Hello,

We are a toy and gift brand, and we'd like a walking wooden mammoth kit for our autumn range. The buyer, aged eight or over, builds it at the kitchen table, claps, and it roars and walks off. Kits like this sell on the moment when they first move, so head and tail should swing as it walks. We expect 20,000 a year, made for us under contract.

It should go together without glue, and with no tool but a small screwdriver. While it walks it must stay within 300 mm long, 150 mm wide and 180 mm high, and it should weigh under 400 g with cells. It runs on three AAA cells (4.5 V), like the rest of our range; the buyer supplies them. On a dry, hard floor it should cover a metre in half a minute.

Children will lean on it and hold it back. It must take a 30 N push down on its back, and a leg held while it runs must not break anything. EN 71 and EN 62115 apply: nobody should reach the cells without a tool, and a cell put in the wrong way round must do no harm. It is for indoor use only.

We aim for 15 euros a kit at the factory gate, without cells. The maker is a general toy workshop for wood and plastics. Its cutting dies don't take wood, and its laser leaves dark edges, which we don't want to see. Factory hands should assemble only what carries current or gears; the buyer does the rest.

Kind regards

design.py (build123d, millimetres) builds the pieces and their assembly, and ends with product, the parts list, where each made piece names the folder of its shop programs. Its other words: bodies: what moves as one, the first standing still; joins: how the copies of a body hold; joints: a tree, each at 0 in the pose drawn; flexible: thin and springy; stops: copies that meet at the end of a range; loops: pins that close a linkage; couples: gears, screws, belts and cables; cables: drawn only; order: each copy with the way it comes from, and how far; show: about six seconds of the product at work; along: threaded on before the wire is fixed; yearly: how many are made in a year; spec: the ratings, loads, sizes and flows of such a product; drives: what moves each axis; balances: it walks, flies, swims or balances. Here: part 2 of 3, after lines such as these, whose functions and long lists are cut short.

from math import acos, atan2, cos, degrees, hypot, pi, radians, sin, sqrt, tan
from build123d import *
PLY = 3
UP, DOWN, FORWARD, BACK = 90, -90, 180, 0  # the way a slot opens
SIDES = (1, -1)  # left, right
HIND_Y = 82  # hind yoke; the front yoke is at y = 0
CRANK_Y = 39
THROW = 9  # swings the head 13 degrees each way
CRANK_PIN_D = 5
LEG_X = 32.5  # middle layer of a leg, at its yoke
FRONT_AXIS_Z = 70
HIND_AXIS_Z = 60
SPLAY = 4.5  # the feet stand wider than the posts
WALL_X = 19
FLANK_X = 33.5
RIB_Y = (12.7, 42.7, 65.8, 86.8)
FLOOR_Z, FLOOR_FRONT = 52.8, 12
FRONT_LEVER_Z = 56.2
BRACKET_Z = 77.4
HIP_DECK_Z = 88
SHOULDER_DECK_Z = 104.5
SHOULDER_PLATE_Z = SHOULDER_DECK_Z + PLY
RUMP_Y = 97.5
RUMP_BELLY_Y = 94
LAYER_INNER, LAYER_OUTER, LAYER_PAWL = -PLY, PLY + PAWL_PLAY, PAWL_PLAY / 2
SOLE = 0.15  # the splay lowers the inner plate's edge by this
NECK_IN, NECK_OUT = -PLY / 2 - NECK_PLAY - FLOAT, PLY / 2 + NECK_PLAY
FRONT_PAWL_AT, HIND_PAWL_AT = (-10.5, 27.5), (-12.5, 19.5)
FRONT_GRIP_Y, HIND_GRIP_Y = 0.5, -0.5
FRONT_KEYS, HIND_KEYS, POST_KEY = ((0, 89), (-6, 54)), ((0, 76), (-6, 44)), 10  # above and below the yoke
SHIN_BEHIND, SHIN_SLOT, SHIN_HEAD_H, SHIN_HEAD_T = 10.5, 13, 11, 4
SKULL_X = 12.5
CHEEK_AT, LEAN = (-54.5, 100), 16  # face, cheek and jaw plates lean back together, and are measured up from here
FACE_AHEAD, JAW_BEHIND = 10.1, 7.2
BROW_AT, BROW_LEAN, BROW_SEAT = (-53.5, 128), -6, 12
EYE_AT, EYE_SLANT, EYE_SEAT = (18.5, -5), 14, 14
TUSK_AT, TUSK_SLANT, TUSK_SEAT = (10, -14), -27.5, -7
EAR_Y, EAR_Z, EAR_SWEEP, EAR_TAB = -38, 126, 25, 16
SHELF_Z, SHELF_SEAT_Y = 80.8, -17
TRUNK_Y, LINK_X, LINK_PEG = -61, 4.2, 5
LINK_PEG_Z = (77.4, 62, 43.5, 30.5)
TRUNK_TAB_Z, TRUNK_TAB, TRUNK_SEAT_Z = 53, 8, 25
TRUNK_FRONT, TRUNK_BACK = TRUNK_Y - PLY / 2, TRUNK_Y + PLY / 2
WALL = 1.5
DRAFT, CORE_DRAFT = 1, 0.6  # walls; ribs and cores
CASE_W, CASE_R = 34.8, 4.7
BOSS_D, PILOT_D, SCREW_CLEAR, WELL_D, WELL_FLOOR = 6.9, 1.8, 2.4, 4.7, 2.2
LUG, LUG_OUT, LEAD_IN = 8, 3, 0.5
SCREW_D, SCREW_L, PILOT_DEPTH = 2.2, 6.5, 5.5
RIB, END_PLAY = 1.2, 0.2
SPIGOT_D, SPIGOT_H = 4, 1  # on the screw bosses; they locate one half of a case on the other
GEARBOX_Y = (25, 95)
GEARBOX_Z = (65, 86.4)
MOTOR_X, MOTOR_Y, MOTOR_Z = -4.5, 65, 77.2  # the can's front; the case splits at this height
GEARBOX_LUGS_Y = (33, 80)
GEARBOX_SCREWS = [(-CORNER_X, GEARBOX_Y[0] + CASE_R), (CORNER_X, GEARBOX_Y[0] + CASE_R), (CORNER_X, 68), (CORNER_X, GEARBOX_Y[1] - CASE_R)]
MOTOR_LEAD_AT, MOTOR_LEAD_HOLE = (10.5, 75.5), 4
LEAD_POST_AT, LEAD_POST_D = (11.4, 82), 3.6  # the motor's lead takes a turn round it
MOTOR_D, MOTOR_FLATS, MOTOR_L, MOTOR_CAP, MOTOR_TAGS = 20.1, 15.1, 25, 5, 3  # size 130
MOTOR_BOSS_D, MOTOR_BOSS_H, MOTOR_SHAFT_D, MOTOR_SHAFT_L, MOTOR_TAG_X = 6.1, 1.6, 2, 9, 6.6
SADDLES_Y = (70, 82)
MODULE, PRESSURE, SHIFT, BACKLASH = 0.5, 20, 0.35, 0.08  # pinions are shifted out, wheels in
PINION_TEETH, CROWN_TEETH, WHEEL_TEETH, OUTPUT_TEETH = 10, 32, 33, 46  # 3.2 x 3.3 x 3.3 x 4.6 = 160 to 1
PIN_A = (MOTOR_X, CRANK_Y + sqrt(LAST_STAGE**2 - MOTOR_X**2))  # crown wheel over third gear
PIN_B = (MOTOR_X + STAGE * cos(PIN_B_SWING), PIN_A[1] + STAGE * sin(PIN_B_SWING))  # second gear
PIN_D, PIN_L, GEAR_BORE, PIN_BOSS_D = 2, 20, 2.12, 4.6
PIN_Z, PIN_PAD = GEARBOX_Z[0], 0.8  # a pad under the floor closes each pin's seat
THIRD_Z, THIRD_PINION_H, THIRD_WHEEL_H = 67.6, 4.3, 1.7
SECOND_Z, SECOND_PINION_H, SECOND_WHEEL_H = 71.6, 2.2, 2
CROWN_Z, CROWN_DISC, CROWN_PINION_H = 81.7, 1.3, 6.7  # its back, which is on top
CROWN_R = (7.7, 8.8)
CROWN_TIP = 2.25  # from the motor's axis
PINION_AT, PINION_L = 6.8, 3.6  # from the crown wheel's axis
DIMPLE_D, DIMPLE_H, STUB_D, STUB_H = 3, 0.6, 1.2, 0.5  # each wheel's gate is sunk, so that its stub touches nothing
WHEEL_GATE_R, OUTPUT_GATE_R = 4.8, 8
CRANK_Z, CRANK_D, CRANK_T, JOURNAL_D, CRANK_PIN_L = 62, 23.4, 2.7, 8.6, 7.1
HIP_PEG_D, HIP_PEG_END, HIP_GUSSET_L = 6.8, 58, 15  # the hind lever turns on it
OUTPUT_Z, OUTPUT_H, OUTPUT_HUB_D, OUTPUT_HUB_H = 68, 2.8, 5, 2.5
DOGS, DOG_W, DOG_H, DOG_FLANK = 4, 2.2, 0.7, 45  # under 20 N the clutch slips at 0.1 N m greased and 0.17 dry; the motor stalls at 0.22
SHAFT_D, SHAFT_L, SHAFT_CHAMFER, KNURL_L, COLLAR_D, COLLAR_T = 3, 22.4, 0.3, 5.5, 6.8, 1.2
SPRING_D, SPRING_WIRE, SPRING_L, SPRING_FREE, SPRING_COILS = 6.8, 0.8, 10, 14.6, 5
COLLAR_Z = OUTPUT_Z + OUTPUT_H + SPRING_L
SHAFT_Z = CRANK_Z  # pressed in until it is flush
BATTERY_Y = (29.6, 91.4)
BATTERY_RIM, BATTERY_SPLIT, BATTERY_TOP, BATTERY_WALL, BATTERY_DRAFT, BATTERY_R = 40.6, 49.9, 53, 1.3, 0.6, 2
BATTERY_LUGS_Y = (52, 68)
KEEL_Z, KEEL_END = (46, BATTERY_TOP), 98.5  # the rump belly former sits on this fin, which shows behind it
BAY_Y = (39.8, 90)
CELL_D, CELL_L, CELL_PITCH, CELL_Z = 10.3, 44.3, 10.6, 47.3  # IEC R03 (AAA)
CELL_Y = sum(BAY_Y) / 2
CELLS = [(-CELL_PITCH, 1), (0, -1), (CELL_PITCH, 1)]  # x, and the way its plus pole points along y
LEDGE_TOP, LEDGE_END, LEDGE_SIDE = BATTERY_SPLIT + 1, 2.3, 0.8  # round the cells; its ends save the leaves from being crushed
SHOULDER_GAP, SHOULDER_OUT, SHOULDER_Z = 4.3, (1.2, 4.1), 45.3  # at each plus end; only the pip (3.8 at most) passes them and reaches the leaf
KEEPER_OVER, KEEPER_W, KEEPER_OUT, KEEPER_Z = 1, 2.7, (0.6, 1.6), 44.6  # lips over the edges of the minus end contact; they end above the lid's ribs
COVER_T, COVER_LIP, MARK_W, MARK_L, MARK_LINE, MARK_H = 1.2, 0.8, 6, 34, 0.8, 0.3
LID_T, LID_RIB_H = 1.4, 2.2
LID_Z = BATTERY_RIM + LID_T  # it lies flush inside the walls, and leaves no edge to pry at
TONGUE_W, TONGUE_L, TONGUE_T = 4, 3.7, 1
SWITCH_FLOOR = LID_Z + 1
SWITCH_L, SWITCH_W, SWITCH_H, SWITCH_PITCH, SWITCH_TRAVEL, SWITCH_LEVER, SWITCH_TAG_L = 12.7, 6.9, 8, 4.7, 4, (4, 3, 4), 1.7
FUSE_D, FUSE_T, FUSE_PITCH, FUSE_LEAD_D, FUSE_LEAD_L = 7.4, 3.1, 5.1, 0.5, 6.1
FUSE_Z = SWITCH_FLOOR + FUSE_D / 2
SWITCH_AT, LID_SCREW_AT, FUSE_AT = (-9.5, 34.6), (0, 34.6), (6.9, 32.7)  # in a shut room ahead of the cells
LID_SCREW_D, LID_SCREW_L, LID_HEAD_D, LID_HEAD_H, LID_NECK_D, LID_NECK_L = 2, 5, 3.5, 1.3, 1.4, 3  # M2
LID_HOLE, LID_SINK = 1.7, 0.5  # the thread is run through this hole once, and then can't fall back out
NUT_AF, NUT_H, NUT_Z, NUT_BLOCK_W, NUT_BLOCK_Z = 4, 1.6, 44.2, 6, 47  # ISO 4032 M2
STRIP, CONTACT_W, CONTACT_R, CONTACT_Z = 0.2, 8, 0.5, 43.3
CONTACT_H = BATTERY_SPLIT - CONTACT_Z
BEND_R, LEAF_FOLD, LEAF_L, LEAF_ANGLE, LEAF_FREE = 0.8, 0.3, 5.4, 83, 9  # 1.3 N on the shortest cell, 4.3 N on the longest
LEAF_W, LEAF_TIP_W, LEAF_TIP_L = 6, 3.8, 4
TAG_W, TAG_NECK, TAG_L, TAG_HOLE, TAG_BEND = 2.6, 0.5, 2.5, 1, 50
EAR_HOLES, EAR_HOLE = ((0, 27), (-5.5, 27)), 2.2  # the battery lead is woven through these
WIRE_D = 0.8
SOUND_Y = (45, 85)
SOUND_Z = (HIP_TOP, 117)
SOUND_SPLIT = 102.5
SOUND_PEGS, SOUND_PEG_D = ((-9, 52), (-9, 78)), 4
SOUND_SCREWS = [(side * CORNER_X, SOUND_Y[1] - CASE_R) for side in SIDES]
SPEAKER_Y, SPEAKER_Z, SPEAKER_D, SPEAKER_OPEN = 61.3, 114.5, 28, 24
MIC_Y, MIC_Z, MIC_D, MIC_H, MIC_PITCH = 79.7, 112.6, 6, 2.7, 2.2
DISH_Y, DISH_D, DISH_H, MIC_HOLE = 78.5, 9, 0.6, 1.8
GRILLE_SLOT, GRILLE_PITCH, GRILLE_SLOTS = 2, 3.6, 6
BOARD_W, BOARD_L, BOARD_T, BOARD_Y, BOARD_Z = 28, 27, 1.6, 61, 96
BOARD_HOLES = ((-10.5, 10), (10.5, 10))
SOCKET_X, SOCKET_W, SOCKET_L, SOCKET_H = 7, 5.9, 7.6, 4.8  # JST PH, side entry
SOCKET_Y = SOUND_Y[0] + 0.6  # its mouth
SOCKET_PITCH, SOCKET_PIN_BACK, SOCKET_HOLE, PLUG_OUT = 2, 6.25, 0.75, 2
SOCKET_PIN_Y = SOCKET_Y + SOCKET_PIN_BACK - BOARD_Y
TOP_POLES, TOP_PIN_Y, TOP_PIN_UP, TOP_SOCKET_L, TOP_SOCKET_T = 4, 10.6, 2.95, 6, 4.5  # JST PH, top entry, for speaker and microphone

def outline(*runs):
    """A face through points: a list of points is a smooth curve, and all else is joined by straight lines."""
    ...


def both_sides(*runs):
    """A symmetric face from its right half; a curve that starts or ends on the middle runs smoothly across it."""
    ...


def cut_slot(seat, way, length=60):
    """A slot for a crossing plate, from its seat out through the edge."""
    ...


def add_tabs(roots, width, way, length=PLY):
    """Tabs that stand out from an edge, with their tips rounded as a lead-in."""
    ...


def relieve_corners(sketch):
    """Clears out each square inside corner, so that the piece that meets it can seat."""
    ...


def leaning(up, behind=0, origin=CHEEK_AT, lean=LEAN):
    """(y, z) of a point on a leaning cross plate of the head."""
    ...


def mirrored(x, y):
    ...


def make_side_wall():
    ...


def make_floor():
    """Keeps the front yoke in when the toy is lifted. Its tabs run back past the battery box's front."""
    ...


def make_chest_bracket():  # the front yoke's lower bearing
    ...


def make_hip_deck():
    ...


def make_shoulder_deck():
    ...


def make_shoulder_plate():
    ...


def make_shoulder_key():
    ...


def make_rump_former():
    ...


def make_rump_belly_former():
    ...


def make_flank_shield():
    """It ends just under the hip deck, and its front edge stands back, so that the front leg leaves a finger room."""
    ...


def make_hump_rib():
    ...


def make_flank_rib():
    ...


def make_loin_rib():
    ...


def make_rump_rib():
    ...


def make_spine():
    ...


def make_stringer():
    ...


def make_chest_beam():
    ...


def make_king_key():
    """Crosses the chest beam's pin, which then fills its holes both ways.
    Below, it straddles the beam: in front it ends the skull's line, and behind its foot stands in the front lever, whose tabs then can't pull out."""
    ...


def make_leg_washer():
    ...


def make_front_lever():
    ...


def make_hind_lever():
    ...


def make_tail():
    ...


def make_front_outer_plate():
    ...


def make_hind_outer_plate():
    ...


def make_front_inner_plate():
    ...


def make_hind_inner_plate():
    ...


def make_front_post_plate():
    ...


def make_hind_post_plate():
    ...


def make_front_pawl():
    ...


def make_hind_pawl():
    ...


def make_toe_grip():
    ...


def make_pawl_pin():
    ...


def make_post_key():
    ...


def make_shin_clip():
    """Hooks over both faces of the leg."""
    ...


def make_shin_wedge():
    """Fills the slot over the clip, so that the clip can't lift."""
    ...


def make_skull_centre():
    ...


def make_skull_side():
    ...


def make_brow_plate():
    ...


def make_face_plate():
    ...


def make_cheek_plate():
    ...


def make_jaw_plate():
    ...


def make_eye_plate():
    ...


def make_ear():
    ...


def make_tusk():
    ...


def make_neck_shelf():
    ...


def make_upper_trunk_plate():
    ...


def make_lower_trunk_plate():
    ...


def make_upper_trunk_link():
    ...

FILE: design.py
def make_lower_trunk_link():
    with BuildPart() as link:
        with BuildSketch() as plate:
            add(outline([(TRUNK_FRONT, 26.5), (-67, 26.7), (-70.5, 30.5), (-71.5, 37), (-70.5, 44), (-67, 47.3), (TRUNK_FRONT, 47.5)], [(TRUNK_FRONT, 39.5), (-64.5, 37), (TRUNK_FRONT, 34.5)]))
            add_tabs([(TRUNK_FRONT, z) for z in LINK_PEG_Z[2:]], LINK_PEG, BACK, PLY + 1)
            relieve_corners(plate)
        extrude(amount=PLY / 2, both=True)
    return link.part


def make_trunk_ridge():
    with BuildPart() as ridge:
        with BuildSketch() as plate:
            add(outline([(-70.5, 80), (-73, 77), (-75, 71), (-75.3, 60), (-74.5, 50), (-72.5, 43)], (TRUNK_FRONT, 43), (TRUNK_FRONT, 68), (-65, 70.5), (-64, 80)))
            add_tabs([(TRUNK_FRONT, TRUNK_TAB_Z)], TRUNK_TAB, BACK)
            relieve_corners(plate)
        extrude(amount=PLY / 2, both=True)
    return ridge.part


def make_trunk_tip():
    with BuildPart() as tip:
        with BuildSketch() as plate:
            add(outline((TRUNK_FRONT, 41.5), [(-69.3, 41), (-69.7, 34), (-69.9, 27.5), (-72.5, 23.8), (-76.3, 21.7)], [(-76.3, 21.7), (-75, 18.5), (-70.3, 14.5), (-68.5, 9), (-65, 7), (-59.5, 10), (-55, 16), (-53.7, 23), (-55.3, 29.5), (TRUNK_BACK, 31.5)]))
            cut_slot((TRUNK_Y, TRUNK_SEAT_Z), UP)
            relieve_corners(plate)
        extrude(amount=PLY / 2, both=True)
    return tip.part


# ================================================================ moulding helpers
ON, UNDER = (Align.CENTER, Align.CENTER, Align.MIN), (Align.CENTER, Align.CENTER, Align.MAX)


def case_plan(ends, z, inset=0, radius=CASE_R):
    """The plan of a box, so far inside its outer face."""
    with BuildSketch(Plane.XY.offset(z), mode=Mode.PRIVATE) as plan:
        with Locations((0, sum(ends) / 2)):
            RectangleRounded(CASE_W - 2 * inset, ends[1] - ends[0] - 2 * inset, radius - inset)
    return plan.sketch


def drafted(plan, to, draft=DRAFT):
    """A solid from a level plan to another height; it narrows on the way."""
    rise = to - plan.bounding_box().center().Z
    return extrude(plan, abs(rise), dir=(0, 0, rise), taper=draft, mode=Mode.PRIVATE)


def add_tub(ends, rim, bottom):
    """Half a case, open at its rim. Gives the height of its floor."""
    floor = bottom + (WALL if rim > bottom else -WALL)
    outside, inside = drafted(case_plan(ends, rim), bottom), drafted(case_plan(ends, rim, WALL), floor)
    closed_end = 0 if rim > bottom else -1
    add(outside.fillet(WALL, outside.edges().group_by(Axis.Z)[closed_end]))
    add(inside.fillet(0.5, inside.edges().group_by(Axis.Z)[closed_end]), mode=Mode.SUBTRACT)
    return floor


def add_posts(places, d, tip, root, mode=Mode.ADD, draft=DRAFT):
    """Round bosses (or cored holes) of that diameter at the tip, which widen toward the root."""
    wide = d / 2 + abs(root - tip) * tan(radians(draft))
    low, high = (wide, d / 2) if root < tip else (d / 2, wide)
    with Locations(*[(x, y, min(tip, root)) for x, y in places]):
        Cone(low, high, abs(root - tip), align=ON, mode=mode)


def cut_holes(places, d, low, high):
    with Locations(*[(x, y, low) for x, y in places]):
        Cylinder(d / 2, high - low, align=ON, mode=Mode.SUBTRACT)


def rib(x_ends, y_ends, tip, root):
    """A rib of that plan at its tip, which widens toward the root."""
    with BuildSketch(Plane.XY.offset(tip), mode=Mode.PRIVATE) as plan:
        with Locations((sum(x_ends) / 2, sum(y_ends) / 2)):
            Rectangle(x_ends[1] - x_ends[0], y_ends[1] - y_ends[0])
    return drafted(plan.sketch, root, -CORE_DRAFT)


def add_screw_wells(places, rim, ceiling):
    add_posts(places, BOSS_D, rim, ceiling)
    add_posts(places, WELL_D, rim + WELL_FLOOR, ceiling + WALL, Mode.SUBTRACT, CORE_DRAFT)
    cut_holes(places, SCREW_CLEAR, rim, rim + WELL_FLOOR)
    cut_holes(places, SPIGOT_D + 0.2, rim, rim + SPIGOT_H)


def add_screw_bosses(places, d, tip, root, spigot=0):
    """Bosses for thread-forming screws, cored down into the wall. Those that join a case's halves are tall, and are cored from below as well."""
    add_posts(places, d, tip, root)
    if spigot:
        add_posts(places, SPIGOT_D, tip + spigot, tip)
        add_posts(places, SPIGOT_D, tip - PILOT_DEPTH, root - WALL, Mode.SUBTRACT, CORE_DRAFT)
    mouth, deep = tip + spigot, root + (0.5 if root > tip else -0.5)
    add_posts(places, PILOT_D - 2 * abs(mouth - deep) * tan(radians(CORE_DRAFT)), deep, mouth, Mode.SUBTRACT, CORE_DRAFT)


def add_lugs(places_y, z):
    """Lugs that the side walls' mortises take, with a lead-in all round."""
    with BuildPart(mode=Mode.PRIVATE) as lug:
        Box(LUG_OUT + 0.6, LUG, PLY)
        chamfer(lug.faces().sort_by(Axis.X)[-1].edges(), LEAD_IN)
    with Locations(*[Pos(side * (WALL_X - 0.4), y, z) * Rot(0, 0, 90 - 90 * side) for side in SIDES for y in places_y]):
        add(lug.part)


# ================================================================ gearbox M1
MOTOR_PLANE = Plane((MOTOR_X, MOTOR_Y, MOTOR_Z), x_dir=(1, 0, 0), z_dir=(0, -1, 0))


def add_motor_cradle(floor):
    """Ribs that take the can by its flats and hold it between its two bosses."""
    across, back = (WALL / 2 - CASE_W / 2, MOTOR_X + MOTOR_D / 2 + WALL), MOTOR_Y + MOTOR_L + END_PLAY
    with BuildPart(mode=Mode.PRIVATE) as cradle:
        for y in (MOTOR_Y - END_PLAY - RIB, *SADDLES_Y):
            add(rib(across, (y, y + RIB), MOTOR_Z, floor))
        add(rib((MOTOR_X - 5, MOTOR_X + 5), (back, back + RIB), MOTOR_Z, floor))
        with BuildSketch(MOTOR_PLANE):
            Circle(MOTOR_D / 2 + 0.05)
            Rectangle(2 * MOTOR_D, MOTOR_FLATS + 0.1, mode=Mode.INTERSECT)
        extrude(amount=-MOTOR_L, mode=Mode.SUBTRACT)
        with BuildSketch(MOTOR_PLANE):
            Circle(MOTOR_BOSS_D / 2 + 0.05)
        extrude(amount=2 * MOTOR_L, both=True, mode=Mode.SUBTRACT)
    add(cradle.part)


def make_gearbox_base():
    with BuildPart() as base:
        floor = add_tub(GEARBOX_Y, MOTOR_Z, GEARBOX_Z[0])
        add_lugs(GEARBOX_LUGS_Y, MOTOR_Z - PLY / 2)
        add_screw_bosses(GEARBOX_SCREWS, BOSS_D, MOTOR_Z, floor, SPIGOT_H)
        add_motor_cradle(floor)
        for pin, gear_z in ((PIN_A, THIRD_Z), (PIN_B, SECOND_Z)):
            add_posts([pin], PIN_BOSS_D, gear_z - 0.1, floor)
            add_posts([pin], PIN_D + 2 * PIN_PAD, PIN_Z - PIN_PAD, floor)
            cut_holes([pin], PIN_D - 0.03, PIN_Z, gear_z)
        add_posts([(0, CRANK_Y)], JOURNAL_D + 2 * WALL, OUTPUT_Z - END_PLAY, floor)
        cut_holes([(0, CRANK_Y)], JOURNAL_D + 0.2, GEARBOX_Z[0], OUTPUT_Z)
        add_posts([LEAD_POST_AT], LEAD_POST_D, MOTOR_Z, floor)
        add_posts([(0, HIND_Y)], HIP_PEG_D - 0.1, HIP_PEG_END, floor, draft=CORE_DRAFT)
        chamfer(base.edges().group_by(Axis.Z)[0], 0.4)
        for x, y in ((HIP_GUSSET_L / 2, RIB / 2), (RIB / 2, HIP_GUSSET_L / 2)):
            add(rib((-x, x), (HIND_Y - y, HIND_Y + y), CRANK_Z, floor))
        add_posts([(0, HIND_Y)], HIP_PEG_D - 2 * WALL - 0.2, GEARBOX_Z[0], HIP_PEG_END, Mode.SUBTRACT)
    return base.part


def make_gearbox_lid():
    with BuildPart() as lid:
        ceiling = add_tub(GEARBOX_Y, MOTOR_Z, GEARBOX_Z[1])
        add_screw_wells(GEARBOX_SCREWS, MOTOR_Z, ceiling)
        add_motor_cradle(ceiling)
        add_posts([LEAD_POST_AT], LEAD_POST_D, MOTOR_Z, ceiling)
        add_posts([PIN_A, PIN_B], PIN_BOSS_D, CROWN_Z + 0.1, ceiling)
        keeper_x = PIN_B[0] + PIN_D  # this rib keeps the second gear down
        add(rib((keeper_x, keeper_x + 3), (PIN_B[1] - RIB / 2, PIN_B[1] + RIB / 2), SECOND_Z + SECOND_PINION_H + SECOND_WHEEL_H + END_PLAY, ceiling))
        cut_holes([PIN_A, PIN_B], PIN_D + 0.05, CROWN_Z, PIN_Z + PIN_L + END_PLAY)
        add_posts([(0, CRANK_Y)], SHAFT_D + 2 * WALL, COLLAR_Z + COLLAR_T + END_PLAY, ceiling)
        cut_holes([(0, CRANK_Y)], SHAFT_D + 0.2, COLLAR_Z, ceiling)
        cut_holes([MOTOR_LEAD_AT], MOTOR_LEAD_HOLE, ceiling, GEARBOX_Z[1])
    return lid.part


def half_tooth(teeth, r):
    """Half the angle of an involute tooth at that radius, in radians."""
    a, shift = radians(PRESSURE), SHIFT if teeth == PINION_TEETH else -SHIFT
    there = acos(min(1, MODULE * teeth / 2 * cos(a) / r))
    return (pi / 2 + 2 * shift * tan(a) - BACKLASH / 2 / MODULE) / teeth + tan(a) - a - tan(there) + there


def gear_face(teeth, z):
    """Involute teeth, the first of them on +x."""
    middle = MODULE * (teeth / 2 + (SHIFT if teeth == PINION_TEETH else -SHIFT))
    root, tip = middle - 1.25 * MODULE, middle + (0.9 if teeth == PINION_TEETH else 1.1 if teeth == OUTPUT_TEETH else 1) * MODULE
    foot = max(root, MODULE * teeth / 2 * cos(radians(PRESSURE)))
    edges = []
    for n in range(teeth):
        def at(r, way, tooth=n):
            angle = 2 * pi * tooth / teeth + way * half_tooth(teeth, r)
            return r * cos(angle), r * sin(angle), z
        for way in SIDES:
            edges.append(Edge.make_three_point_arc(at(foot, way), at((foot + tip) / 2, way), at(tip, way)))
            if foot > root:
                edges.append(Edge.make_line(at(root, way), at(foot, way)))
        edges += [Edge.make_line(at(tip, -1), at(tip, 1)), Edge.make_line(at(root, 1), at(root, -1, n + 1))]
    return Face(Wire(edges))


def add_gear(teeth, low, height):
    extrude(gear_face(teeth, low), height, dir=(0, 0, 1))


def add_gate_dimple(r, face, way):
    """A dimple in a face that looks up (way 1) or down, with the gate's stub in it."""
    floor = face - way * DIMPLE_H
    add_posts([(r, 0)], DIMPLE_D, floor, face, Mode.SUBTRACT, 20)
    add_posts([(r, 0)], STUB_D, floor + way * STUB_H, floor)


def make_motor_pinion():
    with BuildPart() as pinion:
        add_gear(PINION_TEETH, 0, PINION_L)
        cut_holes([(0, 0)], MOTOR_SHAFT_D - 0.04, 0, PINION_L)  # tighter would split the acetal with age
    return pinion.part


def make_crown_gear():
    """Face teeth under a disc, whose back is at z = 0, with the first pinion."""
    motor_z, ratio = MOTOR_Z - CROWN_Z, CROWN_TEETH / PINION_TEETH
    with BuildPart(mode=Mode.PRIVATE) as tooth:
        for r in CROWN_R:
            rolls_at = r / ratio
            slope = tan(acos(MODULE * PINION_TEETH / 2 * cos(radians(PRESSURE)) / rolls_at))
            half = pi * r / CROWN_TEETH - rolls_at * half_tooth(PINION_TEETH, rolls_at) - BACKLASH / 2
            with BuildSketch(Plane.YZ.offset(r)):
                add(both_sides(*[(half + (h - rolls_at) * slope, motor_z + h) for h in (CROWN_TIP, -motor_z - CROWN_DISC)]))
        loft()
    with BuildPart() as crown:
        Cylinder(CROWN_R[1] + 0.1, CROWN_DISC, align=UNDER)
        with PolarLocations(0, CROWN_TEETH):
            add(tooth.part)
        add_gear(PINION_TEETH, -CROWN_DISC - CROWN_PINION_H, CROWN_PINION_H)
        cut_holes([(0, 0)], GEAR_BORE, -CROWN_DISC - CROWN_PINION_H, 0)
    return crown.part


def compound_gear(pinion_h, wheel_h):
    top = pinion_h + wheel_h
    with BuildPart() as gear:
        add_gear(PINION_TEETH, 0, pinion_h)
        add_gear(WHEEL_TEETH, pinion_h, wheel_h)
        cut_holes([(0, 0)], GEAR_BORE, 0, top)
        add_gate_dimple(WHEEL_GATE_R, top, 1)
    return gear.part


def make_second_gear():
    return compound_gear(SECOND_PINION_H, SECOND_WHEEL_H)


def make_third_gear():
    return compound_gear(THIRD_PINION_H, THIRD_WHEEL_H)


def dogs(z, play):
    """The clutch's teeth, or with play their pockets. Their sloping flanks lift the wheel when a leg is held."""
    with BuildPart(mode=Mode.PRIVATE) as dog:
        with BuildSketch(Plane.YZ.offset(SHAFT_D / 2 + 0.8 - play)):
            add(both_sides((DOG_W / 2 + play / 5, z), (DOG_W / 2 + play / 5 - (DOG_H + play) * tan(radians(DOG_FLANK)), z + DOG_H + play)))
        extrude(amount=(JOURNAL_D - SHAFT_D) / 2 - 1 + 2 * play)
    return [dog.part.rotate(Axis.Z, n * 360 / DOGS) for n in range(DOGS)]


def make_output_wheel():
    with BuildPart() as wheel:
        add_gear(OUTPUT_TEETH, 0, OUTPUT_H)
        add_posts([(0, 0)], OUTPUT_HUB_D, OUTPUT_H + OUTPUT_HUB_H, OUTPUT_H)  # guides the spring
        cut_holes([(0, 0)], SHAFT_D + 0.1, 0, OUTPUT_H + OUTPUT_HUB_H)
        add(dogs(0, 0.1), mode=Mode.SUBTRACT)
        add_gate_dimple(OUTPUT_GATE_R, 0, -1)
    return wheel.part


def make_crank():
    top = OUTPUT_Z - CRANK_Z
    with BuildPart() as crank:
        Cylinder(CRANK_D / 2, CRANK_T, align=ON)
        Cylinder(JOURNAL_D / 2, top, align=ON)
        add(dogs(top, 0))
        add_posts([(0, THROW)], CRANK_PIN_D - 0.1, -CRANK_PIN_L, 0, draft=0.5)
        chamfer(crank.edges().group_by(Axis.Z)[0], 0.4)
        add_posts([(0, THROW)], 2, WALL - CRANK_PIN_L, CRANK_T, Mode.SUBTRACT)
        cut_holes([(0, 0)], SHAFT_D - 0.1, 0, top)
    return crank.part


def make_output_shaft():
    """Knurled where the crank is pressed on; the collar bears the clutch spring."""
    with BuildPart() as shaft:
        Cylinder(SHAFT_D / 2, SHAFT_L, align=ON)
        chamfer(shaft.edges().filter_by(GeomType.CIRCLE), SHAFT_CHAMFER)
        with Locations((0, 0, COLLAR_Z - SHAFT_Z)):
            Cylinder(COLLAR_D / 2, COLLAR_T, align=ON)
    return shaft.part


def make_clutch_spring():
    with BuildPart() as spring:
        Cylinder(SPRING_D / 2, SPRING_L, align=ON)
        cut_holes([(0, 0)], SPRING_D - 2 * SPRING_WIRE, 0, SPRING_L)
    return spring.part


def make_gear_pin():  # ISO 2338
    with BuildPart() as pin:
        Cylinder(PIN_D / 2, PIN_L, align=ON)
        chamfer(pin.edges().filter_by(GeomType.CIRCLE), 0.2)
    return pin.part


def make_screw():  # pan head, thread-forming
    with BuildPart() as screw:
        with BuildSketch(Plane.XZ):
            Polygon((0, -SCREW_L), (0.2, -SCREW_L), (SCREW_D / 2, 1.8 - SCREW_L), (SCREW_D / 2, 0), (2.1, 0), (2.1, 1.05), (1.4, 1.8), (0, 1.8), align=None)
        revolve(axis=Axis.Z)
        with Locations((0, 0, 1.8)), PolarLocations(0, 2, angular_range=180):
            Box(2.2, 0.5, 1, align=UNDER, mode=Mode.SUBTRACT)
    return screw.part


def make_motor():
    with BuildPart() as motor:
        for less, length in ((0, MOTOR_L - MOTOR_CAP), (1, MOTOR_L)):  # can and end cap
            with BuildSketch():
                Circle((MOTOR_D - less) / 2)
                Rectangle(2 * MOTOR_D, MOTOR_FLATS - less, mode=Mode.INTERSECT)
            extrude(amount=-length)
        fillet(motor.faces().sort_by(Axis.Z)[-1].edges(), 0.9)
        Cylinder(MOTOR_BOSS_D / 2, MOTOR_BOSS_H, align=ON)
        cut_holes([(0, 0)], MOTOR_SHAFT_D + 0.04, -2.6, MOTOR_BOSS_H)
        with Locations((0, 0, -MOTOR_L)):
            Cylinder(MOTOR_BOSS_D / 2, MOTOR_TAGS / 2, align=UNDER)
            with Locations(*mirrored(MOTOR_TAG_X, 0)):
                Box(0.4, 2, MOTOR_TAGS, align=UNDER)
    return motor.part


def make_motor_shaft():
    with BuildPart() as shaft:
        with Locations((0, 0, MOTOR_SHAFT_L)):
            Cylinder(MOTOR_SHAFT_D / 2, MOTOR_SHAFT_L + 2.5, align=UNDER)
        chamfer(shaft.edges().group_by(Axis.Z)[-1], 0.2)
    return shaft.part


# ================================================================ battery box M2
def battery_room(floor, mouth):
    """The inside of the box's walls from one height to another; it widens on the way."""
    return drafted(case_plan(BATTERY_Y, floor, BATTERY_WALL, BATTERY_R), mouth, -BATTERY_DRAFT)


def cut_lever_window(low, high):
    with Locations((*SWITCH_AT, low)):
        Box(SWITCH_LEVER[0] + SWITCH_TRAVEL + 1, SWITCH_LEVER[1] + 1, high - low, align=ON, mode=Mode.SUBTRACT)


def add_plus_shoulders():
    """A cell that is put in the wrong way round stops on these, short of the leaf."""
    for x, way in CELLS:
        wall = BAY_Y[way > 0]
        for side in SIDES:
            post = rib(sorted(x + side * (SHOULDER_GAP / 2 + n * RIB) for n in (0, 1)), sorted(wall - way * out for out in SHOULDER_OUT), SHOULDER_Z, LEDGE_TOP)
            add(post.chamfer(1.6, None, [post.edges().group_by(Axis.Z)[0].sort_by(Axis.Y)[0 if way > 0 else -1]]))


def add_minus_keepers():
    """The minus end contact has no shoulders before it, so its plate slides into a groove behind these."""
    for side in SIDES:
        x_ends = sorted(CELL_PITCH + side * (CONTACT_W / 2 - KEEPER_OVER + n * KEEPER_W) for n in (0, 1))
        add(rib(x_ends, [BAY_Y[0] + out for out in KEEPER_OUT], KEEPER_Z, BATTERY_SPLIT))


def make_battery_box():
    """Open below for the cells, and above for contacts, switch, fuse and nut, which the cover then shuts in."""
    inside, play, across_it = CASE_W / 2 - BATTERY_WALL / 2, END_PLAY, (-CASE_W, CASE_W)
    front, rear = BATTERY_Y[0] + BATTERY_WALL / 2, BATTERY_Y[1] - BATTERY_WALL / 2
    edge, partition = CELL_PITCH + CONTACT_W / 2, SWITCH_AT[1] + SWITCH_W / 2 + 0.3
    with BuildPart() as box:
        for end in (BATTERY_TOP, BATTERY_RIM):
            add(drafted(case_plan(BATTERY_Y, BATTERY_SPLIT, 0, BATTERY_R), end, BATTERY_DRAFT))
        add(battery_room(BATTERY_SPLIT, BATTERY_RIM) - rib(across_it, (0, BAY_Y[0] - 0.15), LID_Z, BATTERY_TOP), mode=Mode.SUBTRACT)
        add(battery_room(SWITCH_FLOOR, BATTERY_TOP) - rib(across_it, (partition + 0.1, BATTERY_Y[1]), LEDGE_TOP, LID_Z), mode=Mode.SUBTRACT)
        with BuildSketch(Plane.XY.offset(BATTERY_SPLIT)):
            with Locations((0, CELL_Y)):
                RectangleRounded(CASE_W - 2 * (BATTERY_WALL + LEDGE_SIDE), BAY_Y[1] - BAY_Y[0] - 2 * LEDGE_END, 0.5)
            with Locations(*[(way * x, y + way * 0.38) for way, y in zip(SIDES, BAY_Y) for x in (CELL_PITCH, -CELL_PITCH / 2)]):
                Rectangle(TAG_W + 2 * play, 0.8)  # for the contacts' tags
        extrude(amount=LEDGE_TOP - BATTERY_SPLIT, mode=Mode.SUBTRACT)
        add_plus_shoulders()
        for way, y in zip(SIDES, BAY_Y):  # the contacts stand between these ribs
            for x_ends in ((-inside, -edge - play), (CONTACT_W / 2 + play, CELL_PITCH - CONTACT_W / 2 - play), (edge + play, inside)):
                add(rib(sorted(way * x for x in x_ends), sorted((y - way * 0.5, y + way * 0.8)), CONTACT_Z, BATTERY_SPLIT))
        add_minus_keepers()
        with Locations(*mirrored(CELL_PITCH / 2, rear)), Locations((0, 0, LID_Z)):  # windows for the lid's tongues
            Box(TONGUE_W + 2 * play, BATTERY_WALL + 0.1, TONGUE_T + play, align=ON, mode=Mode.SUBTRACT)

        add(rib((-NUT_BLOCK_W / 2, NUT_BLOCK_W / 2), (front, partition + RIB / 2), NUT_BLOCK_Z, SWITCH_FLOOR))  # it also takes the finger's push on the switch
        with BuildSketch(Plane((*LID_SCREW_AT, NUT_Z))):
            RegularPolygon(NUT_AF / 2 + 0.05, 6, major_radius=False, rotation=90)
        extrude(amount=NUT_BLOCK_Z - NUT_Z, taper=-CORE_DRAFT, mode=Mode.SUBTRACT)
        cut_holes([LID_SCREW_AT], LID_SCREW_D + 0.2, LID_Z, NUT_Z)
        cut_lever_window(LID_Z, SWITCH_FLOOR)
        beside, behind = FUSE_AT[0] + FUSE_D / 2 + play, FUSE_AT[1] + FUSE_T / 2 + play  # a pocket for the fuse
        add(rib((NUT_BLOCK_W / 2 - 0.5, beside + RIB), (behind, behind + RIB), NUT_BLOCK_Z, SWITCH_FLOOR))
        add(rib((beside, beside + RIB), (front, behind + RIB), NUT_BLOCK_Z, SWITCH_FLOOR))

        with Locations((0, front, BATTERY_SPLIT)):  # the lead's notch
            Box(EAR_HOLE, 2 * BATTERY_WALL, BATTERY_TOP - BATTERY_SPLIT, align=ON, mode=Mode.SUBTRACT)
        with BuildSketch(Plane.XY.offset(BATTERY_SPLIT)):  # the ear that relieves the lead
            with Locations((EAR_HOLES[1][0] / 2, EAR_HOLES[0][1] + 0.5)):
                RectangleRounded(EAR_HOLE + 2 * WALL - EAR_HOLES[1][0], EAR_HOLE + 2 * WALL + 1, 0.8)
            with Locations(*EAR_HOLES):
                Circle(EAR_HOLE / 2, mode=Mode.SUBTRACT)
        extrude(amount=-RIB)
        add_lugs(BATTERY_LUGS_Y, BATTERY_SPLIT)
        keel = Pos(0, 0, BATTERY_SPLIT) * both_sides((PLY / 2, rear), (PLY / 2, KEEL_END - LEAD_IN), (PLY / 2 - LEAD_IN, KEEL_END))
        for end, z in zip((0, -1), KEEL_Z):
            fin = drafted(keel, z, CORE_DRAFT)
            add(fin.chamfer(LEAD_IN - 0.1, None, [fin.edges().group_by(Axis.Z)[end].sort_by(Axis.Y)[-1]]))
    return box.part


def cell_mark():
    """The outline of a cell with its plus and minus, the plus toward +y."""
    with BuildSketch(mode=Mode.PRIVATE) as mark:
        Rectangle(MARK_W, MARK_L)
        Rectangle(MARK_W - 2 * MARK_LINE, MARK_L - 2 * MARK_LINE, mode=Mode.SUBTRACT)
        with Locations((0, MARK_L / 2)):
            Rectangle(MARK_W / 2, 2 * MARK_LINE, align=(Align.CENTER, Align.MIN))
        with GridLocations(0, MARK_L - 2 * MARK_W, 1, 2):
            Rectangle(MARK_W / 2, MARK_LINE)
        with Locations((0, MARK_L / 2 - MARK_W)):
            Rectangle(MARK_LINE, MARK_W / 2)
    return mark.sketch


def make_battery_cover():
    """Welded over all the wiring, so that only the lead comes out. Its energy director is drawn as melted."""
    lip_in = CASE_W / 2 - BATTERY_WALL - RIB + 0.1
    with BuildPart() as cover:
        add(drafted(case_plan(BATTERY_Y, BATTERY_TOP, 0.03, BATTERY_R), BATTERY_TOP + COVER_T))
        with BuildSketch(Plane.XY.offset(BATTERY_TOP)):  # lips that locate it
            add(case_plan(BATTERY_Y, 0, BATTERY_WALL, BATTERY_R))
            Rectangle(2 * lip_in, 2 * BATTERY_Y[1], mode=Mode.SUBTRACT)
        extrude(amount=-COVER_LIP)
        with BuildSketch(Plane.XY.offset(BATTERY_TOP)):
            with Locations(*[Location((x, CELL_Y), 90 - 90 * way) for x, way in CELLS]):
                add(cell_mark())
        extrude(amount=-MARK_H)
        add(rib((-lip_in, 1 - lip_in), (BAY_Y[0] + 5, BAY_Y[1] - 5), LEDGE_TOP + 0.5, BATTERY_TOP))  # keeps the plus wire on its ledge
        for way in SIDES:  # these hold the switch down, between its tags
            x = SWITCH_AT[0] + way * SWITCH_PITCH / 2
            add(rib((x - RIB / 2, x + RIB / 2), (SWITCH_AT[1] - 2.5, SWITCH_AT[1] + 2.5), SWITCH_FLOOR + SWITCH_H + 0.1, BATTERY_TOP))
        add_posts([LID_SCREW_AT], 2 * RIB, NUT_BLOCK_Z - 0.3, BATTERY_TOP)  # keeps the nut in its pocket
        add(rib((0.1 - EAR_HOLE / 2, EAR_HOLE / 2 - 0.1), (BATTERY_Y[0] + 0.1, BATTERY_Y[0] + BATTERY_WALL), BATTERY_SPLIT + WIRE_D + 0.1, BATTERY_TOP))  # shuts the notch over the lead
    return cover.part


def make_battery_lid():
    with BuildPart() as lid:
        extrude(case_plan(BATTERY_Y, 0, BATTERY_WALL + 0.1, BATTERY_R), -LID_T)
        with Locations(*mirrored(CELL_PITCH / 2, BATTERY_Y[1] - 0.1)):
            Box(TONGUE_W, TONGUE_L, TONGUE_T, align=(Align.CENTER, Align.MAX, Align.MIN))
        for x in (-CELL_PITCH / 2, CELL_PITCH / 2):  # ribs between the cells
            add(rib((x - 0.5, x + 0.5), (BAY_Y[0] + 2, BAY_Y[1] - 2), LID_RIB_H, 0))
        cut_lever_window(-LID_T, 0)
        cut_holes([LID_SCREW_AT], LID_HEAD_D + 0.4, -LID_T, LID_SINK - LID_T)
        cut_holes([LID_SCREW_AT], LID_HOLE, -LID_T, 0)
    return lid.part


def make_lid_screw():  # captive: its neck is longer than the lid is thick by all of the thread in the nut
    with BuildPart() as screw:
        with BuildSketch(Plane.XZ):
            r, neck, head = LID_SCREW_D / 2, LID_NECK_D / 2, LID_HEAD_D / 2
            Polygon((0, -LID_SCREW_L), (r - 0.25, -LID_SCREW_L), (r, 0.25 - LID_SCREW_L), (r, -LID_NECK_L), (neck, -LID_NECK_L), (neck, 0), (head, 0), (head, LID_HEAD_H - 0.6), (head - 0.6, LID_HEAD_H), (0, LID_HEAD_H), align=None)
        revolve(axis=Axis.Z)
        with Locations((0, 0, LID_HEAD_H)), PolarLocations(0, 2, angular_range=180):
            Box(2, 0.5, 0.9, align=UNDER, mode=Mode.SUBTRACT)
    return screw.part


def make_lid_nut():  # ISO 4032
    with BuildPart() as nut:
        with BuildSketch():
            RegularPolygon(NUT_AF / 2, 6, major_radius=False)
            Circle(LID_SCREW_D / 2, mode=Mode.SUBTRACT)
        extrude(amount=NUT_H)
    return nut.part


def contact(cells_x, tag_bend=TAG_BEND):
    """A plate, y upward, with a leaf folded toward +z for each cell. Its tag is bent over the box's ledge once it is in."""
    width, middle_r = cells_x[-1] - cells_x[0] + CONTACT_W, BEND_R + STRIP / 2
    with BuildPart(mode=Mode.PRIVATE) as leaf:
        with BuildSketch(Plane.YZ):
            with BuildLine():
                down = JernArc((0, STRIP / 2), (-1, 0), middle_r, -90)
                fold = PolarLine(down @ 1, LEAF_FOLD, 90)
                up = JernArc(fold @ 1, (0, 1), middle_r, -LEAF_ANGLE)
                root = PolarLine(up @ 1, LEAF_L - LEAF_TIP_L, 90 - LEAF_ANGLE)
            trace(line_width=STRIP)
        extrude(amount=LEAF_W / 2, both=True)
        with BuildSketch(Plane.YZ):  # its tip is narrow, to pass between the shoulders
            with BuildLine():
                PolarLine(root @ 1, LEAF_TIP_L, 90 - LEAF_ANGLE)
            trace(line_width=STRIP)
        extrude(amount=LEAF_TIP_W / 2, both=True)
    with BuildPart() as plate:
        with BuildSketch():
            RectangleRounded(width, CONTACT_H, CONTACT_R, align=(Align.CENTER, Align.MIN))
        extrude(amount=STRIP)
        with Locations(*[(x, 0) for x in cells_x]):
            add(leaf.part)
        with BuildSketch(Plane.YZ):
            with BuildLine():
                neck = PolarLine((CONTACT_H, STRIP / 2), TAG_NECK, 0)
                bend = JernArc(neck @ 1, (1, 0), middle_r, tag_bend) if tag_bend else PolarLine(neck @ 1, radians(TAG_BEND) * middle_r, 0)
                tag = PolarLine(bend @ 1, TAG_L, tag_bend)
            trace(line_width=STRIP)
        extrude(amount=TAG_W / 2, both=True)
        with Locations(Pos(0, *list(tag @ 0.5)[:2]) * Rot(tag_bend, 0, 0)):
            Cylinder(TAG_HOLE / 2, 2 * STRIP, mode=Mode.SUBTRACT)
    return plate.part


def make_end_contact():
    return contact([0])


def make_bridge_contact():
    return contact([-CELL_PITCH / 2, CELL_PITCH / 2])


def make_fuse():  # radial resettable fuse, its leads cropped
    with BuildPart() as fuse:
        Cylinder(FUSE_D / 2, FUSE_T, rotation=(90, 0, 0))
        fillet(fuse.edges().filter_by(GeomType.CIRCLE), 1)
        with Locations(*mirrored(FUSE_PITCH / 2, 0)):
            Cylinder(FUSE_LEAD_D / 2, FUSE_LEAD_L, align=ON)
    return fuse.part


def make_cell():  # IEC R03 (AAA)
    with BuildPart() as cell:
        Cylinder(CELL_D / 2, CELL_L - 1.2, align=ON)
        chamfer(cell.edges().filter_by(GeomType.CIRCLE), 0.4)
        Cylinder(3.7 / 2, CELL_L, align=ON)
    return cell.part


def make_switch_body():
    with BuildPart() as body:
        Box(SWITCH_L - 0.4, SWITCH_W - 0.4, SWITCH_H, align=ON)
        with Locations((0, 0, SWITCH_H)):
            Box(SWITCH_L, SWITCH_W, SWITCH_H - 0.8, align=UNDER)  # steel frame
            Box(SWITCH_LEVER[0] + SWITCH_TRAVEL + 0.2, SWITCH_LEVER[1] + 0.2, 2, mode=Mode.SUBTRACT)
        with GridLocations(SWITCH_PITCH, 0, 3, 1):
            Box(1.2, 0.4, SWITCH_TAG_L, align=UNDER)
    return body.part


def make_switch_lever():
    with BuildPart() as lever:
        with Locations((-SWITCH_TRAVEL / 2, 0, SWITCH_H + SWITCH_LEVER[2])):
            Box(*SWITCH_LEVER[:2], SWITCH_LEVER[2] + 0.95, align=UNDER)
    return lever.part

# ================================================================ sound box M3
BOARD_SCREWS = [(x, BOARD_Y + y) for x, y in BOARD_HOLES]


def socket_notches():
    half = SOCKET_W / 2 + END_PLAY
    return [rib((x - half, x + half), (SOUND_Y[0] - 1, SOUND_Y[0] + 3), BOARD_Z + BOARD_T - END_PLAY, SOUND_SPLIT + 1) for x in (-SOCKET_X, SOCKET_X)]


def make_sound_box_base():
    with BuildPart() as base:
        floor = add_tub(SOUND_Y, SOUND_SPLIT, SOUND_Z[0])
        add_screw_bosses(SOUND_SCREWS, BOSS_D, SOUND_SPLIT, floor, SPIGOT_H)
        add_screw_bosses(BOARD_SCREWS, PIN_BOSS_D, BOARD_Z, floor)
        for x in (-BOARD_W / 2 + 2, 0, BOARD_W / 2 - 2):  # the board's front edge lies on these
            add(rib((x - RIB / 2, x + RIB / 2), (SOUND_Y[0] + 1, SOUND_Y[0] + 5), BOARD_Z, floor))
        add(socket_notches(), mode=Mode.SUBTRACT)
        with Locations(*[(x, y, SOUND_Z[0]) for x, y in SOUND_PEGS]):
            Cylinder(SOUND_PEG_D / 2, PLY - END_PLAY, align=UNDER)
        chamfer(base.edges().group_by(Axis.Z)[0], 0.4)
        cut_holes(SOUND_PEGS, PILOT_D, SOUND_Z[0] - WALL, floor)
    return base.part


def make_sound_box_cover():
    with BuildPart() as cover:
        ceiling = add_tub(SOUND_Y, SOUND_SPLIT, SOUND_Z[1])
        add_screw_wells(SOUND_SCREWS, SOUND_SPLIT, ceiling)
        add_posts([(0, SPEAKER_Y)], SPEAKER_OPEN + 2 * WALL, SPEAKER_Z, ceiling)  # the speaker's seat
        cut_holes([(0, SPEAKER_Y)], SPEAKER_OPEN, SPEAKER_Z, ceiling)
        pips = PolarLocations(SPEAKER_D / 2 + 1.1, 4, 45).locations
        add_posts([(pip.position.X, SPEAKER_Y + pip.position.Y) for pip in pips], 2, SPEAKER_Z - WALL, ceiling)
        add_posts([(0, MIC_Y)], MIC_D + 2 * RIB, MIC_Z, ceiling)
        cut_holes([(0, MIC_Y)], MIC_D + 0.15, MIC_Z, ceiling)
        with BuildSketch(Plane.XY.offset(ceiling)):
            for n in range(GRILLE_SLOTS):
                y = (n - (GRILLE_SLOTS - 1) / 2) * GRILLE_PITCH
                with Locations((0, SPEAKER_Y + y)):
                    SlotCenterToCenter(2 * sqrt((SPEAKER_OPEN / 2 - WALL) ** 2 - y**2), GRILLE_SLOT)
        extrude(amount=WALL, mode=Mode.SUBTRACT)
        dish_r = (DISH_D**2 / 4 + DISH_H**2) / (2 * DISH_H)
        with Locations(Pos(0, DISH_Y, SOUND_Z[1] - DISH_H + dish_r) * Rot(90, 0, 0) * Rot(0, 0, 90)):
            Sphere(dish_r, mode=Mode.SUBTRACT)
        cut_holes([(0, DISH_Y)], MIC_HOLE, ceiling, SOUND_Z[1])
    return cover.part


def make_board():
    with BuildPart() as board:
        with BuildSketch():
            Rectangle(BOARD_W, BOARD_L)
            with Locations(*BOARD_HOLES):
                Circle(SCREW_CLEAR / 2, mode=Mode.SUBTRACT)
            with Locations((0, TOP_PIN_Y)), GridLocations(SOCKET_PITCH, 0, TOP_POLES, 1):
                Circle(SOCKET_HOLE / 2, mode=Mode.SUBTRACT)
            with Locations(*mirrored(SOCKET_X, SOCKET_PIN_Y)), GridLocations(SOCKET_PITCH, 0, 2, 1):
                Circle(SOCKET_HOLE / 2, mode=Mode.SUBTRACT)
        extrude(amount=BOARD_T)
    return board.part


BEHIND = (Align.CENTER, Align.MIN, Align.MIN)


def socket_width(poles):
    return SOCKET_W + (poles - 2) * SOCKET_PITCH


def cut_socket_mouth(poles):
    with Locations((0, 0, 0.6)):
        Box(socket_width(poles) - 1.2, 4.9, SOCKET_H - 1.2, align=BEHIND, mode=Mode.SUBTRACT)
        Box(1.2, 4.9, SOCKET_H, align=BEHIND, mode=Mode.SUBTRACT)  # keyway


def make_socket():  # JST S2B-PH-K; its mouth is at y = 0
    with BuildPart() as socket:
        Box(SOCKET_W, SOCKET_L, SOCKET_H, align=BEHIND)
        cut_socket_mouth(2)
        with Locations(*mirrored(SOCKET_PITCH / 2, SOCKET_PIN_BACK)):
            Cylinder(0.32, 3.4, align=UNDER)
    return socket.part


def make_top_socket():  # JST B4B-PH-K; its mouth is at y = 0
    with BuildPart() as socket:
        with Locations((0, 0, (SOCKET_H - TOP_SOCKET_T) / 2)):
            Box(socket_width(TOP_POLES), TOP_SOCKET_L, TOP_SOCKET_T, align=BEHIND)
        cut_socket_mouth(TOP_POLES)
        with Locations(Pos(0, TOP_SOCKET_L, TOP_PIN_UP) * Rot(90, 0, 0)), GridLocations(SOCKET_PITCH, 0, TOP_POLES, 1):
            Cylinder(0.32, 3.4, align=UNDER)
    return socket.part


def jst_plug(poles):
    width = socket_width(poles)
    with BuildPart() as plug:
        with Locations((0, -PLUG_OUT, 0.6)):
            Box(width - 1.18, PLUG_OUT + 4.85, SOCKET_H - 1.2, align=BEHIND)
            Box(1, PLUG_OUT + 4.85, SOCKET_H - 0.7, align=BEHIND)  # key
        with Locations((0, -PLUG_OUT, 0.3)):
            Box(width - 0.1, 0.8, SOCKET_H - 0.4, align=BEHIND)  # finger ridge
    return plug.part


def make_plug():  # JST PHR-2
    return jst_plug(2)


def make_top_plug():  # JST PHR-4
    return jst_plug(TOP_POLES)


def make_speaker_basket():
    with BuildPart() as basket:
        with BuildSketch(Plane.XZ):
            Polygon((0, -5), (6.75, -5), (6.75, -3.1), (11.4, -3.1), (11.7, -1.1), (SPEAKER_D / 2, -1.1), (SPEAKER_D / 2, -0.6), (11.2, -0.6), (11, -2.6), (0, -2.6), align=None)
        revolve(axis=Axis.Z)
        with PolarLocations(8.9, 6):
            Hole(1.1)
    return basket.part


def make_speaker_cone():
    section = [(0, -0.8), (2.4, -1.1), (4.9, -2), (9.2, -0.6), (10.2, -0.4), (11.2, -0.6), (SPEAKER_OPEN / 2 - 0.02, -0.6)]
    with BuildPart() as cone:
        with BuildSketch(Plane.XZ):
            Polygon(*section, *[(r, z + 0.25) for r, z in section[::-1]], align=None)
        revolve(axis=Axis.Z)
    return cone.part


def make_speaker_gasket():
    with BuildPart() as gasket:
        Cylinder(SPEAKER_D / 2, 0.6, align=UNDER)
        Hole(SPEAKER_OPEN / 2)
    return gasket.part


def make_speaker_terminals():
    with BuildPart() as terminals:
        with Locations((0, -8.9, -3.1)):
            Box(5.1, 3.6, 0.6, align=UNDER)
            with Locations(*mirrored(1.35, 0)):
                Cylinder(1.1, 0.8, align=UNDER)
    return terminals.part


def make_microphone():
    with BuildPart() as capsule:
        Cylinder(MIC_D / 2, MIC_H, align=ON)
        fillet(capsule.edges().filter_by(GeomType.CIRCLE), 0.2)
        Cylinder(2.2, MIC_H + 0.2, align=ON)  # dust cloth
        with Locations(*mirrored(MIC_PITCH / 2, 0)):
            Cylinder(0.65, 0.2, align=UNDER)
    return capsule.part


# ================================================================ places
def along(x):
    """A plate that stands lengthwise."""
    return Plane((x, 0, 0), x_dir=(0, 1, 0), z_dir=(1, 0, 0)).location


def across(y, side=1):
    """A plate that stands crosswise, turned over for the right side."""
    return Plane((0, y, 0), x_dir=(side, 0, 0), z_dir=(0, -side, 0)).location


def level(z):
    return Pos(0, 0, z)


# Each leg: its name, side, yoke, height of its axis, and places of its post keys and its pawl pin.
LEGS = [(f"{end} {hand}", side, y, z, keys, pawl_at) for end, y, z, keys, pawl_at in (("front", 0, FRONT_AXIS_Z, FRONT_KEYS, FRONT_PAWL_AT), ("hind", HIND_Y, HIND_AXIS_Z, HIND_KEYS, HIND_PAWL_AT))
        for hand, side in zip(("left", "right"), SIDES)]


def on_leg(leg, layer=0, y=0, z=0):
    """A place on a splayed leg: so far out from its middle layer, behind its yoke, and up from its sole."""
    _, side, yoke_y, axis_z, _, _ = leg
    return Pos(side * LEG_X, yoke_y, axis_z) * Rot(0, -side * SPLAY, 0) * Pos(side * layer, y, z - axis_z)


def leg_plates(legs, layer):
    return [on_leg(leg, layer) * along(0) for leg in legs]


def leg_keys(behind=0, upside_down=False):
    return [on_leg(leg, LAYER_PAWL, leg[5][0] + behind, leg[5][1]) * across(0, leg[1]) * Rot(180 * upside_down, 0, 0) for leg in LEGS]


def leaning_plate(behind=0, origin=CHEEK_AT, lean=LEAN):
    return Pos(0, *leaning(0, behind, origin, lean)) * Rot(90 - lean, 0, 0)


def on_cheek(origin, slant):
    """Both places of a plate that stands in the cheek plate's slanted slots."""
    return [leaning_plate() * Pos(side * origin[0], origin[1]) * Rot(0, 0, -side * slant) * Rot(0, 90, 0) for side in SIDES]


def meshed(at, teeth, other_at, other_teeth, other_turn):
    """How far a gear is turned to mesh with another."""
    toward = degrees(atan2(at[1] - other_at[1], at[0] - other_at[0]))
    return (toward + 180 - (180 - other_teeth * (toward - other_turn)) / teeth) % 360


THIRD_TURN = meshed(PIN_A, PINION_TEETH, (0, CRANK_Y), OUTPUT_TEETH, 0)
SECOND_TURN = meshed(PIN_B, PINION_TEETH, PIN_A, WHEEL_TEETH, THIRD_TURN)
CROWN_TURN = meshed(PIN_A, PINION_TEETH, PIN_B, WHEEL_TEETH, SECOND_TURN)
PINION_TURN = 90 + 180 / PINION_TEETH + (CROWN_TURN - 90) * CROWN_TEETH / PINION_TEETH
ON_MOTOR = MOTOR_PLANE.location
ON_SWITCH = Pos(*SWITCH_AT, SWITCH_FLOOR + SWITCH_H) * Rot(180, 0, 0)
ON_SPEAKER = Pos(0, SPEAKER_Y, SPEAKER_Z) * Rot(0, 0, -90)
ON_SOCKETS = [Pos(x, SOCKET_Y, BOARD_Z + BOARD_T) for x in (-SOCKET_X, SOCKET_X)]
ON_TOP_SOCKET = Pos(0, BOARD_Y + TOP_PIN_Y - TOP_PIN_UP, BOARD_Z + BOARD_T + TOP_SOCKET_L) * Rot(-90, 0, 0)
ON_EARS = [Pos(side * SKULL_X, EAR_Y, EAR_Z) * Rot(0, 0, side * EAR_SWEEP) * across(0, side) for side in SIDES]

if __name__ == "__main__":
    side_wall, leg_washer, shoulder_key, stringer = make_side_wall(), make_leg_washer(), make_shoulder_key(), make_stringer()
    flank_shield = make_flank_shield()
    front_outer, front_inner, front_post, front_pawl = make_front_outer_plate(), make_front_inner_plate(), make_front_post_plate(), make_front_pawl()
    hind_outer, hind_inner, hind_post, hind_pawl = make_hind_outer_plate(), make_hind_inner_plate(), make_hind_post_plate(), make_hind_pawl()
    toe_grip, pawl_pin, post_key, shin_clip, shin_wedge = make_toe_grip(), make_pawl_pin(), make_post_key(), make_shin_clip(), make_shin_wedge()
    skull_side, eye_plate, ear, tusk = make_skull_side(), make_eye_plate(), make_ear(), make_tusk()
    upper_link, lower_link = make_upper_trunk_link(), make_lower_trunk_link()
    gear_pin, screw, cell, socket, plug = make_gear_pin(), make_screw(), make_cell(), make_socket(), make_plug()
    end_contact, bridge_contact = make_end_contact(), make_bridge_contact()
    assembly = Compound(children=[
        level(FLOOR_Z) * make_floor(),  # Floor-1
        *[along(side * WALL_X) * side_wall for side in SIDES],  # Side wall
        level(BRACKET_Z) * make_chest_bracket(),  # Chest bracket-1
        level(HIP_DECK_Z) * make_hip_deck(),  # Hip deck-1
        level(SHOULDER_DECK_Z) * make_shoulder_deck(),  # Shoulder deck-1
        level(SHOULDER_PLATE_Z) * make_shoulder_plate(),  # Shoulder plate-1
        *[along(side * WALL_X) * shoulder_key for side in SIDES],  # Shoulder key
        across(RUMP_Y) * make_rump_former(),  # Rump former-1
        across(RUMP_BELLY_Y) * make_rump_belly_former(),  # Rump belly former-1
        *[along(side * FLANK_X) * flank_shield for side in SIDES],  # Flank shield
        across(RIB_Y[0]) * make_hump_rib(),  # Hump rib-1
        across(RIB_Y[1]) * make_flank_rib(),  # Flank rib-1
        across(RIB_Y[2]) * make_loin_rib(),  # Loin rib-1
        across(RIB_Y[3]) * make_rump_rib(),  # Rump rib-1
        along(0) * make_spine(),  # Spine-1
        *[along(side * WALL_X) * stringer for side in SIDES],  # Stringer

        across(0) * make_chest_beam(),  # Chest beam-1
        level(FRONT_LEVER_Z) * make_front_lever(),  # Front lever-1
        along(0) * make_king_key(),  # King key-1
        *[on_leg(leg, NECK_IN - PLY / 2, 0, FRONT_AXIS_Z) * along(0) * leg_washer for leg in LEGS[:2]],  # Leg washer
        level(HIND_AXIS_Z) * make_hind_lever(),  # Hind lever-1
        along(0) * make_tail(),  # Tail-1

        *[place * front_inner for place in leg_plates(LEGS[:2], LAYER_INNER)],  # Front inner plate
        *[place * front_post for place in leg_plates(LEGS[:2], 0)],  # Front post plate
        *[place * front_pawl for place in leg_plates(LEGS[:2], LAYER_PAWL)],  # Front pawl
        *[place * front_outer for place in leg_plates(LEGS[:2], LAYER_OUTER)],  # Front outer plate
        *[place * hind_inner for place in leg_plates(LEGS[2:], LAYER_INNER)],  # Hind inner plate
        *[place * hind_post for place in leg_plates(LEGS[2:], 0)],  # Hind post plate
        *[place * hind_pawl for place in leg_plates(LEGS[2:], LAYER_PAWL)],  # Hind pawl
        *[place * hind_outer for place in leg_plates(LEGS[2:], LAYER_OUTER)],  # Hind outer plate
        *[on_leg(leg, LAYER_PAWL, y, SOLE) * along(0) * toe_grip for leg, y in zip(LEGS, [FRONT_GRIP_Y] * 2 + [HIND_GRIP_Y] * 2)],  # Toe grip
        *[on_leg(leg, LAYER_INNER / 2, *place) * post_key for leg in LEGS for place in leg[4]],  # Post key
        *[place * pawl_pin for place in leg_keys()],  # Pawl pin
        *[place * shin_clip for place in leg_keys(SHIN_BEHIND, True)],  # Shin clip
        *[place * shin_wedge for place in leg_keys(SHIN_BEHIND)],  # Shin wedge

        along(0) * make_skull_centre(),  # Skull centre-1
        *[along(side * SKULL_X) * skull_side for side in SIDES],  # Skull side
        leaning_plate(0, BROW_AT, BROW_LEAN) * make_brow_plate(),  # Brow plate-1
        leaning_plate(-FACE_AHEAD) * make_face_plate(),  # Face plate-1
        leaning_plate() * make_cheek_plate(),  # Cheek plate-1
        leaning_plate(JAW_BEHIND) * make_jaw_plate(),  # Jaw plate-1
        level(SHELF_Z) * make_neck_shelf(),  # Neck shelf-1
        *[place * eye_plate for place in on_cheek(EYE_AT, EYE_SLANT)],  # Eye plate
        *[place * tusk for place in on_cheek(TUSK_AT, TUSK_SLANT)],  # Tusk
        *[place * ear for place in ON_EARS],  # Ear
        across(TRUNK_Y) * make_upper_trunk_plate(),  # Upper trunk plate-1
        across(TRUNK_Y) * make_lower_trunk_plate(),  # Lower trunk plate-1
        *[along(side * LINK_X) * upper_link for side in SIDES],  # Upper trunk link
        *[along(side * LINK_X) * lower_link for side in SIDES],  # Lower trunk link
        along(0) * make_trunk_ridge(),  # Trunk ridge-1
        along(0) * make_trunk_tip(),  # Trunk tip-1

        Location() * make_gearbox_base(),  # Gearbox base-1
        Location() * make_gearbox_lid(),  # Gearbox lid-1
        *[Pos(x, y, MOTOR_Z + WELL_FLOOR) * screw for x, y in GEARBOX_SCREWS],  # Gearbox screw
        ON_MOTOR * make_motor(),  # Motor-1
        ON_MOTOR * make_motor_shaft(),  # Motor shaft-1
        ON_MOTOR * Pos(0, 0, MOTOR_Y - PIN_A[1] - PINION_AT - PINION_L) * Rot(0, 0, PINION_TURN) * make_motor_pinion(),  # Motor pinion-1
        *[Pos(x, y, PIN_Z) * gear_pin for x, y in (PIN_A, PIN_B)],  # Gear pin
        Pos(*PIN_A, CROWN_Z) * Rot(0, 0, CROWN_TURN) * make_crown_gear(),  # Crown gear-1
        Pos(*PIN_B, SECOND_Z) * Rot(0, 0, SECOND_TURN) * make_second_gear(),  # Second gear-1
        Pos(*PIN_A, THIRD_Z) * Rot(0, 0, THIRD_TURN) * make_third_gear(),  # Third gear-1
        Pos(0, CRANK_Y, OUTPUT_Z) * make_output_wheel(),  # Output wheel-1
        Pos(0, CRANK_Y, OUTPUT_Z + OUTPUT_H) * make_clutch_spring(),  # Clutch spring-1
        Pos(0, CRANK_Y, SHAFT_Z) * make_output_shaft(),  # Output shaft-1
        Pos(0, CRANK_Y, CRANK_Z) * make_crank(),  # Crank-1

        Location() * make_battery_box(),  # Battery box-1
        Location() * make_battery_cover(),  # Battery cover-1
        level(LID_Z) * make_battery_lid(),  # Battery lid-1
        Pos(*LID_SCREW_AT, BATTERY_RIM + LID_SINK) * Rot(180, 0, 0) * make_lid_screw(),  # Lid screw-1
        Pos(*LID_SCREW_AT, NUT_Z) * Rot(0, 0, 90) * make_lid_nut(),  # Lid nut-1
        *[Pos(way * CELL_PITCH, 0, CONTACT_Z) * across(y, -way) * end_contact for way, y in zip(SIDES, BAY_Y)],  # End contact
        *[Pos(-way * CELL_PITCH / 2, 0, CONTACT_Z) * across(y, -way) * bridge_contact for way, y in zip(SIDES, BAY_Y)],  # Bridge contact
        *[Pos(x, CELL_Y - way * CELL_L / 2, CELL_Z) * Rot(-90 * way, 0, 0) * cell for x, way in CELLS],  # Cell
        Pos(*FUSE_AT, FUSE_Z) * make_fuse(),  # Fuse-1
        ON_SWITCH * make_switch_body(),  # Switch-1
        ON_SWITCH * make_switch_lever(),  # Switch lever-1

        Location() * make_sound_box_base(),  # Sound box base-1
        Location() * make_sound_box_cover(),  # Sound box cover-1
        *[Pos(x, y, SOUND_SPLIT + WELL_FLOOR) * screw for x, y in SOUND_SCREWS],  # Cover screw
        Pos(0, BOARD_Y, BOARD_Z) * make_board(),  # Board-1
        *[Pos(x, y, BOARD_Z + BOARD_T) * screw for x, y in BOARD_SCREWS],  # Board screw
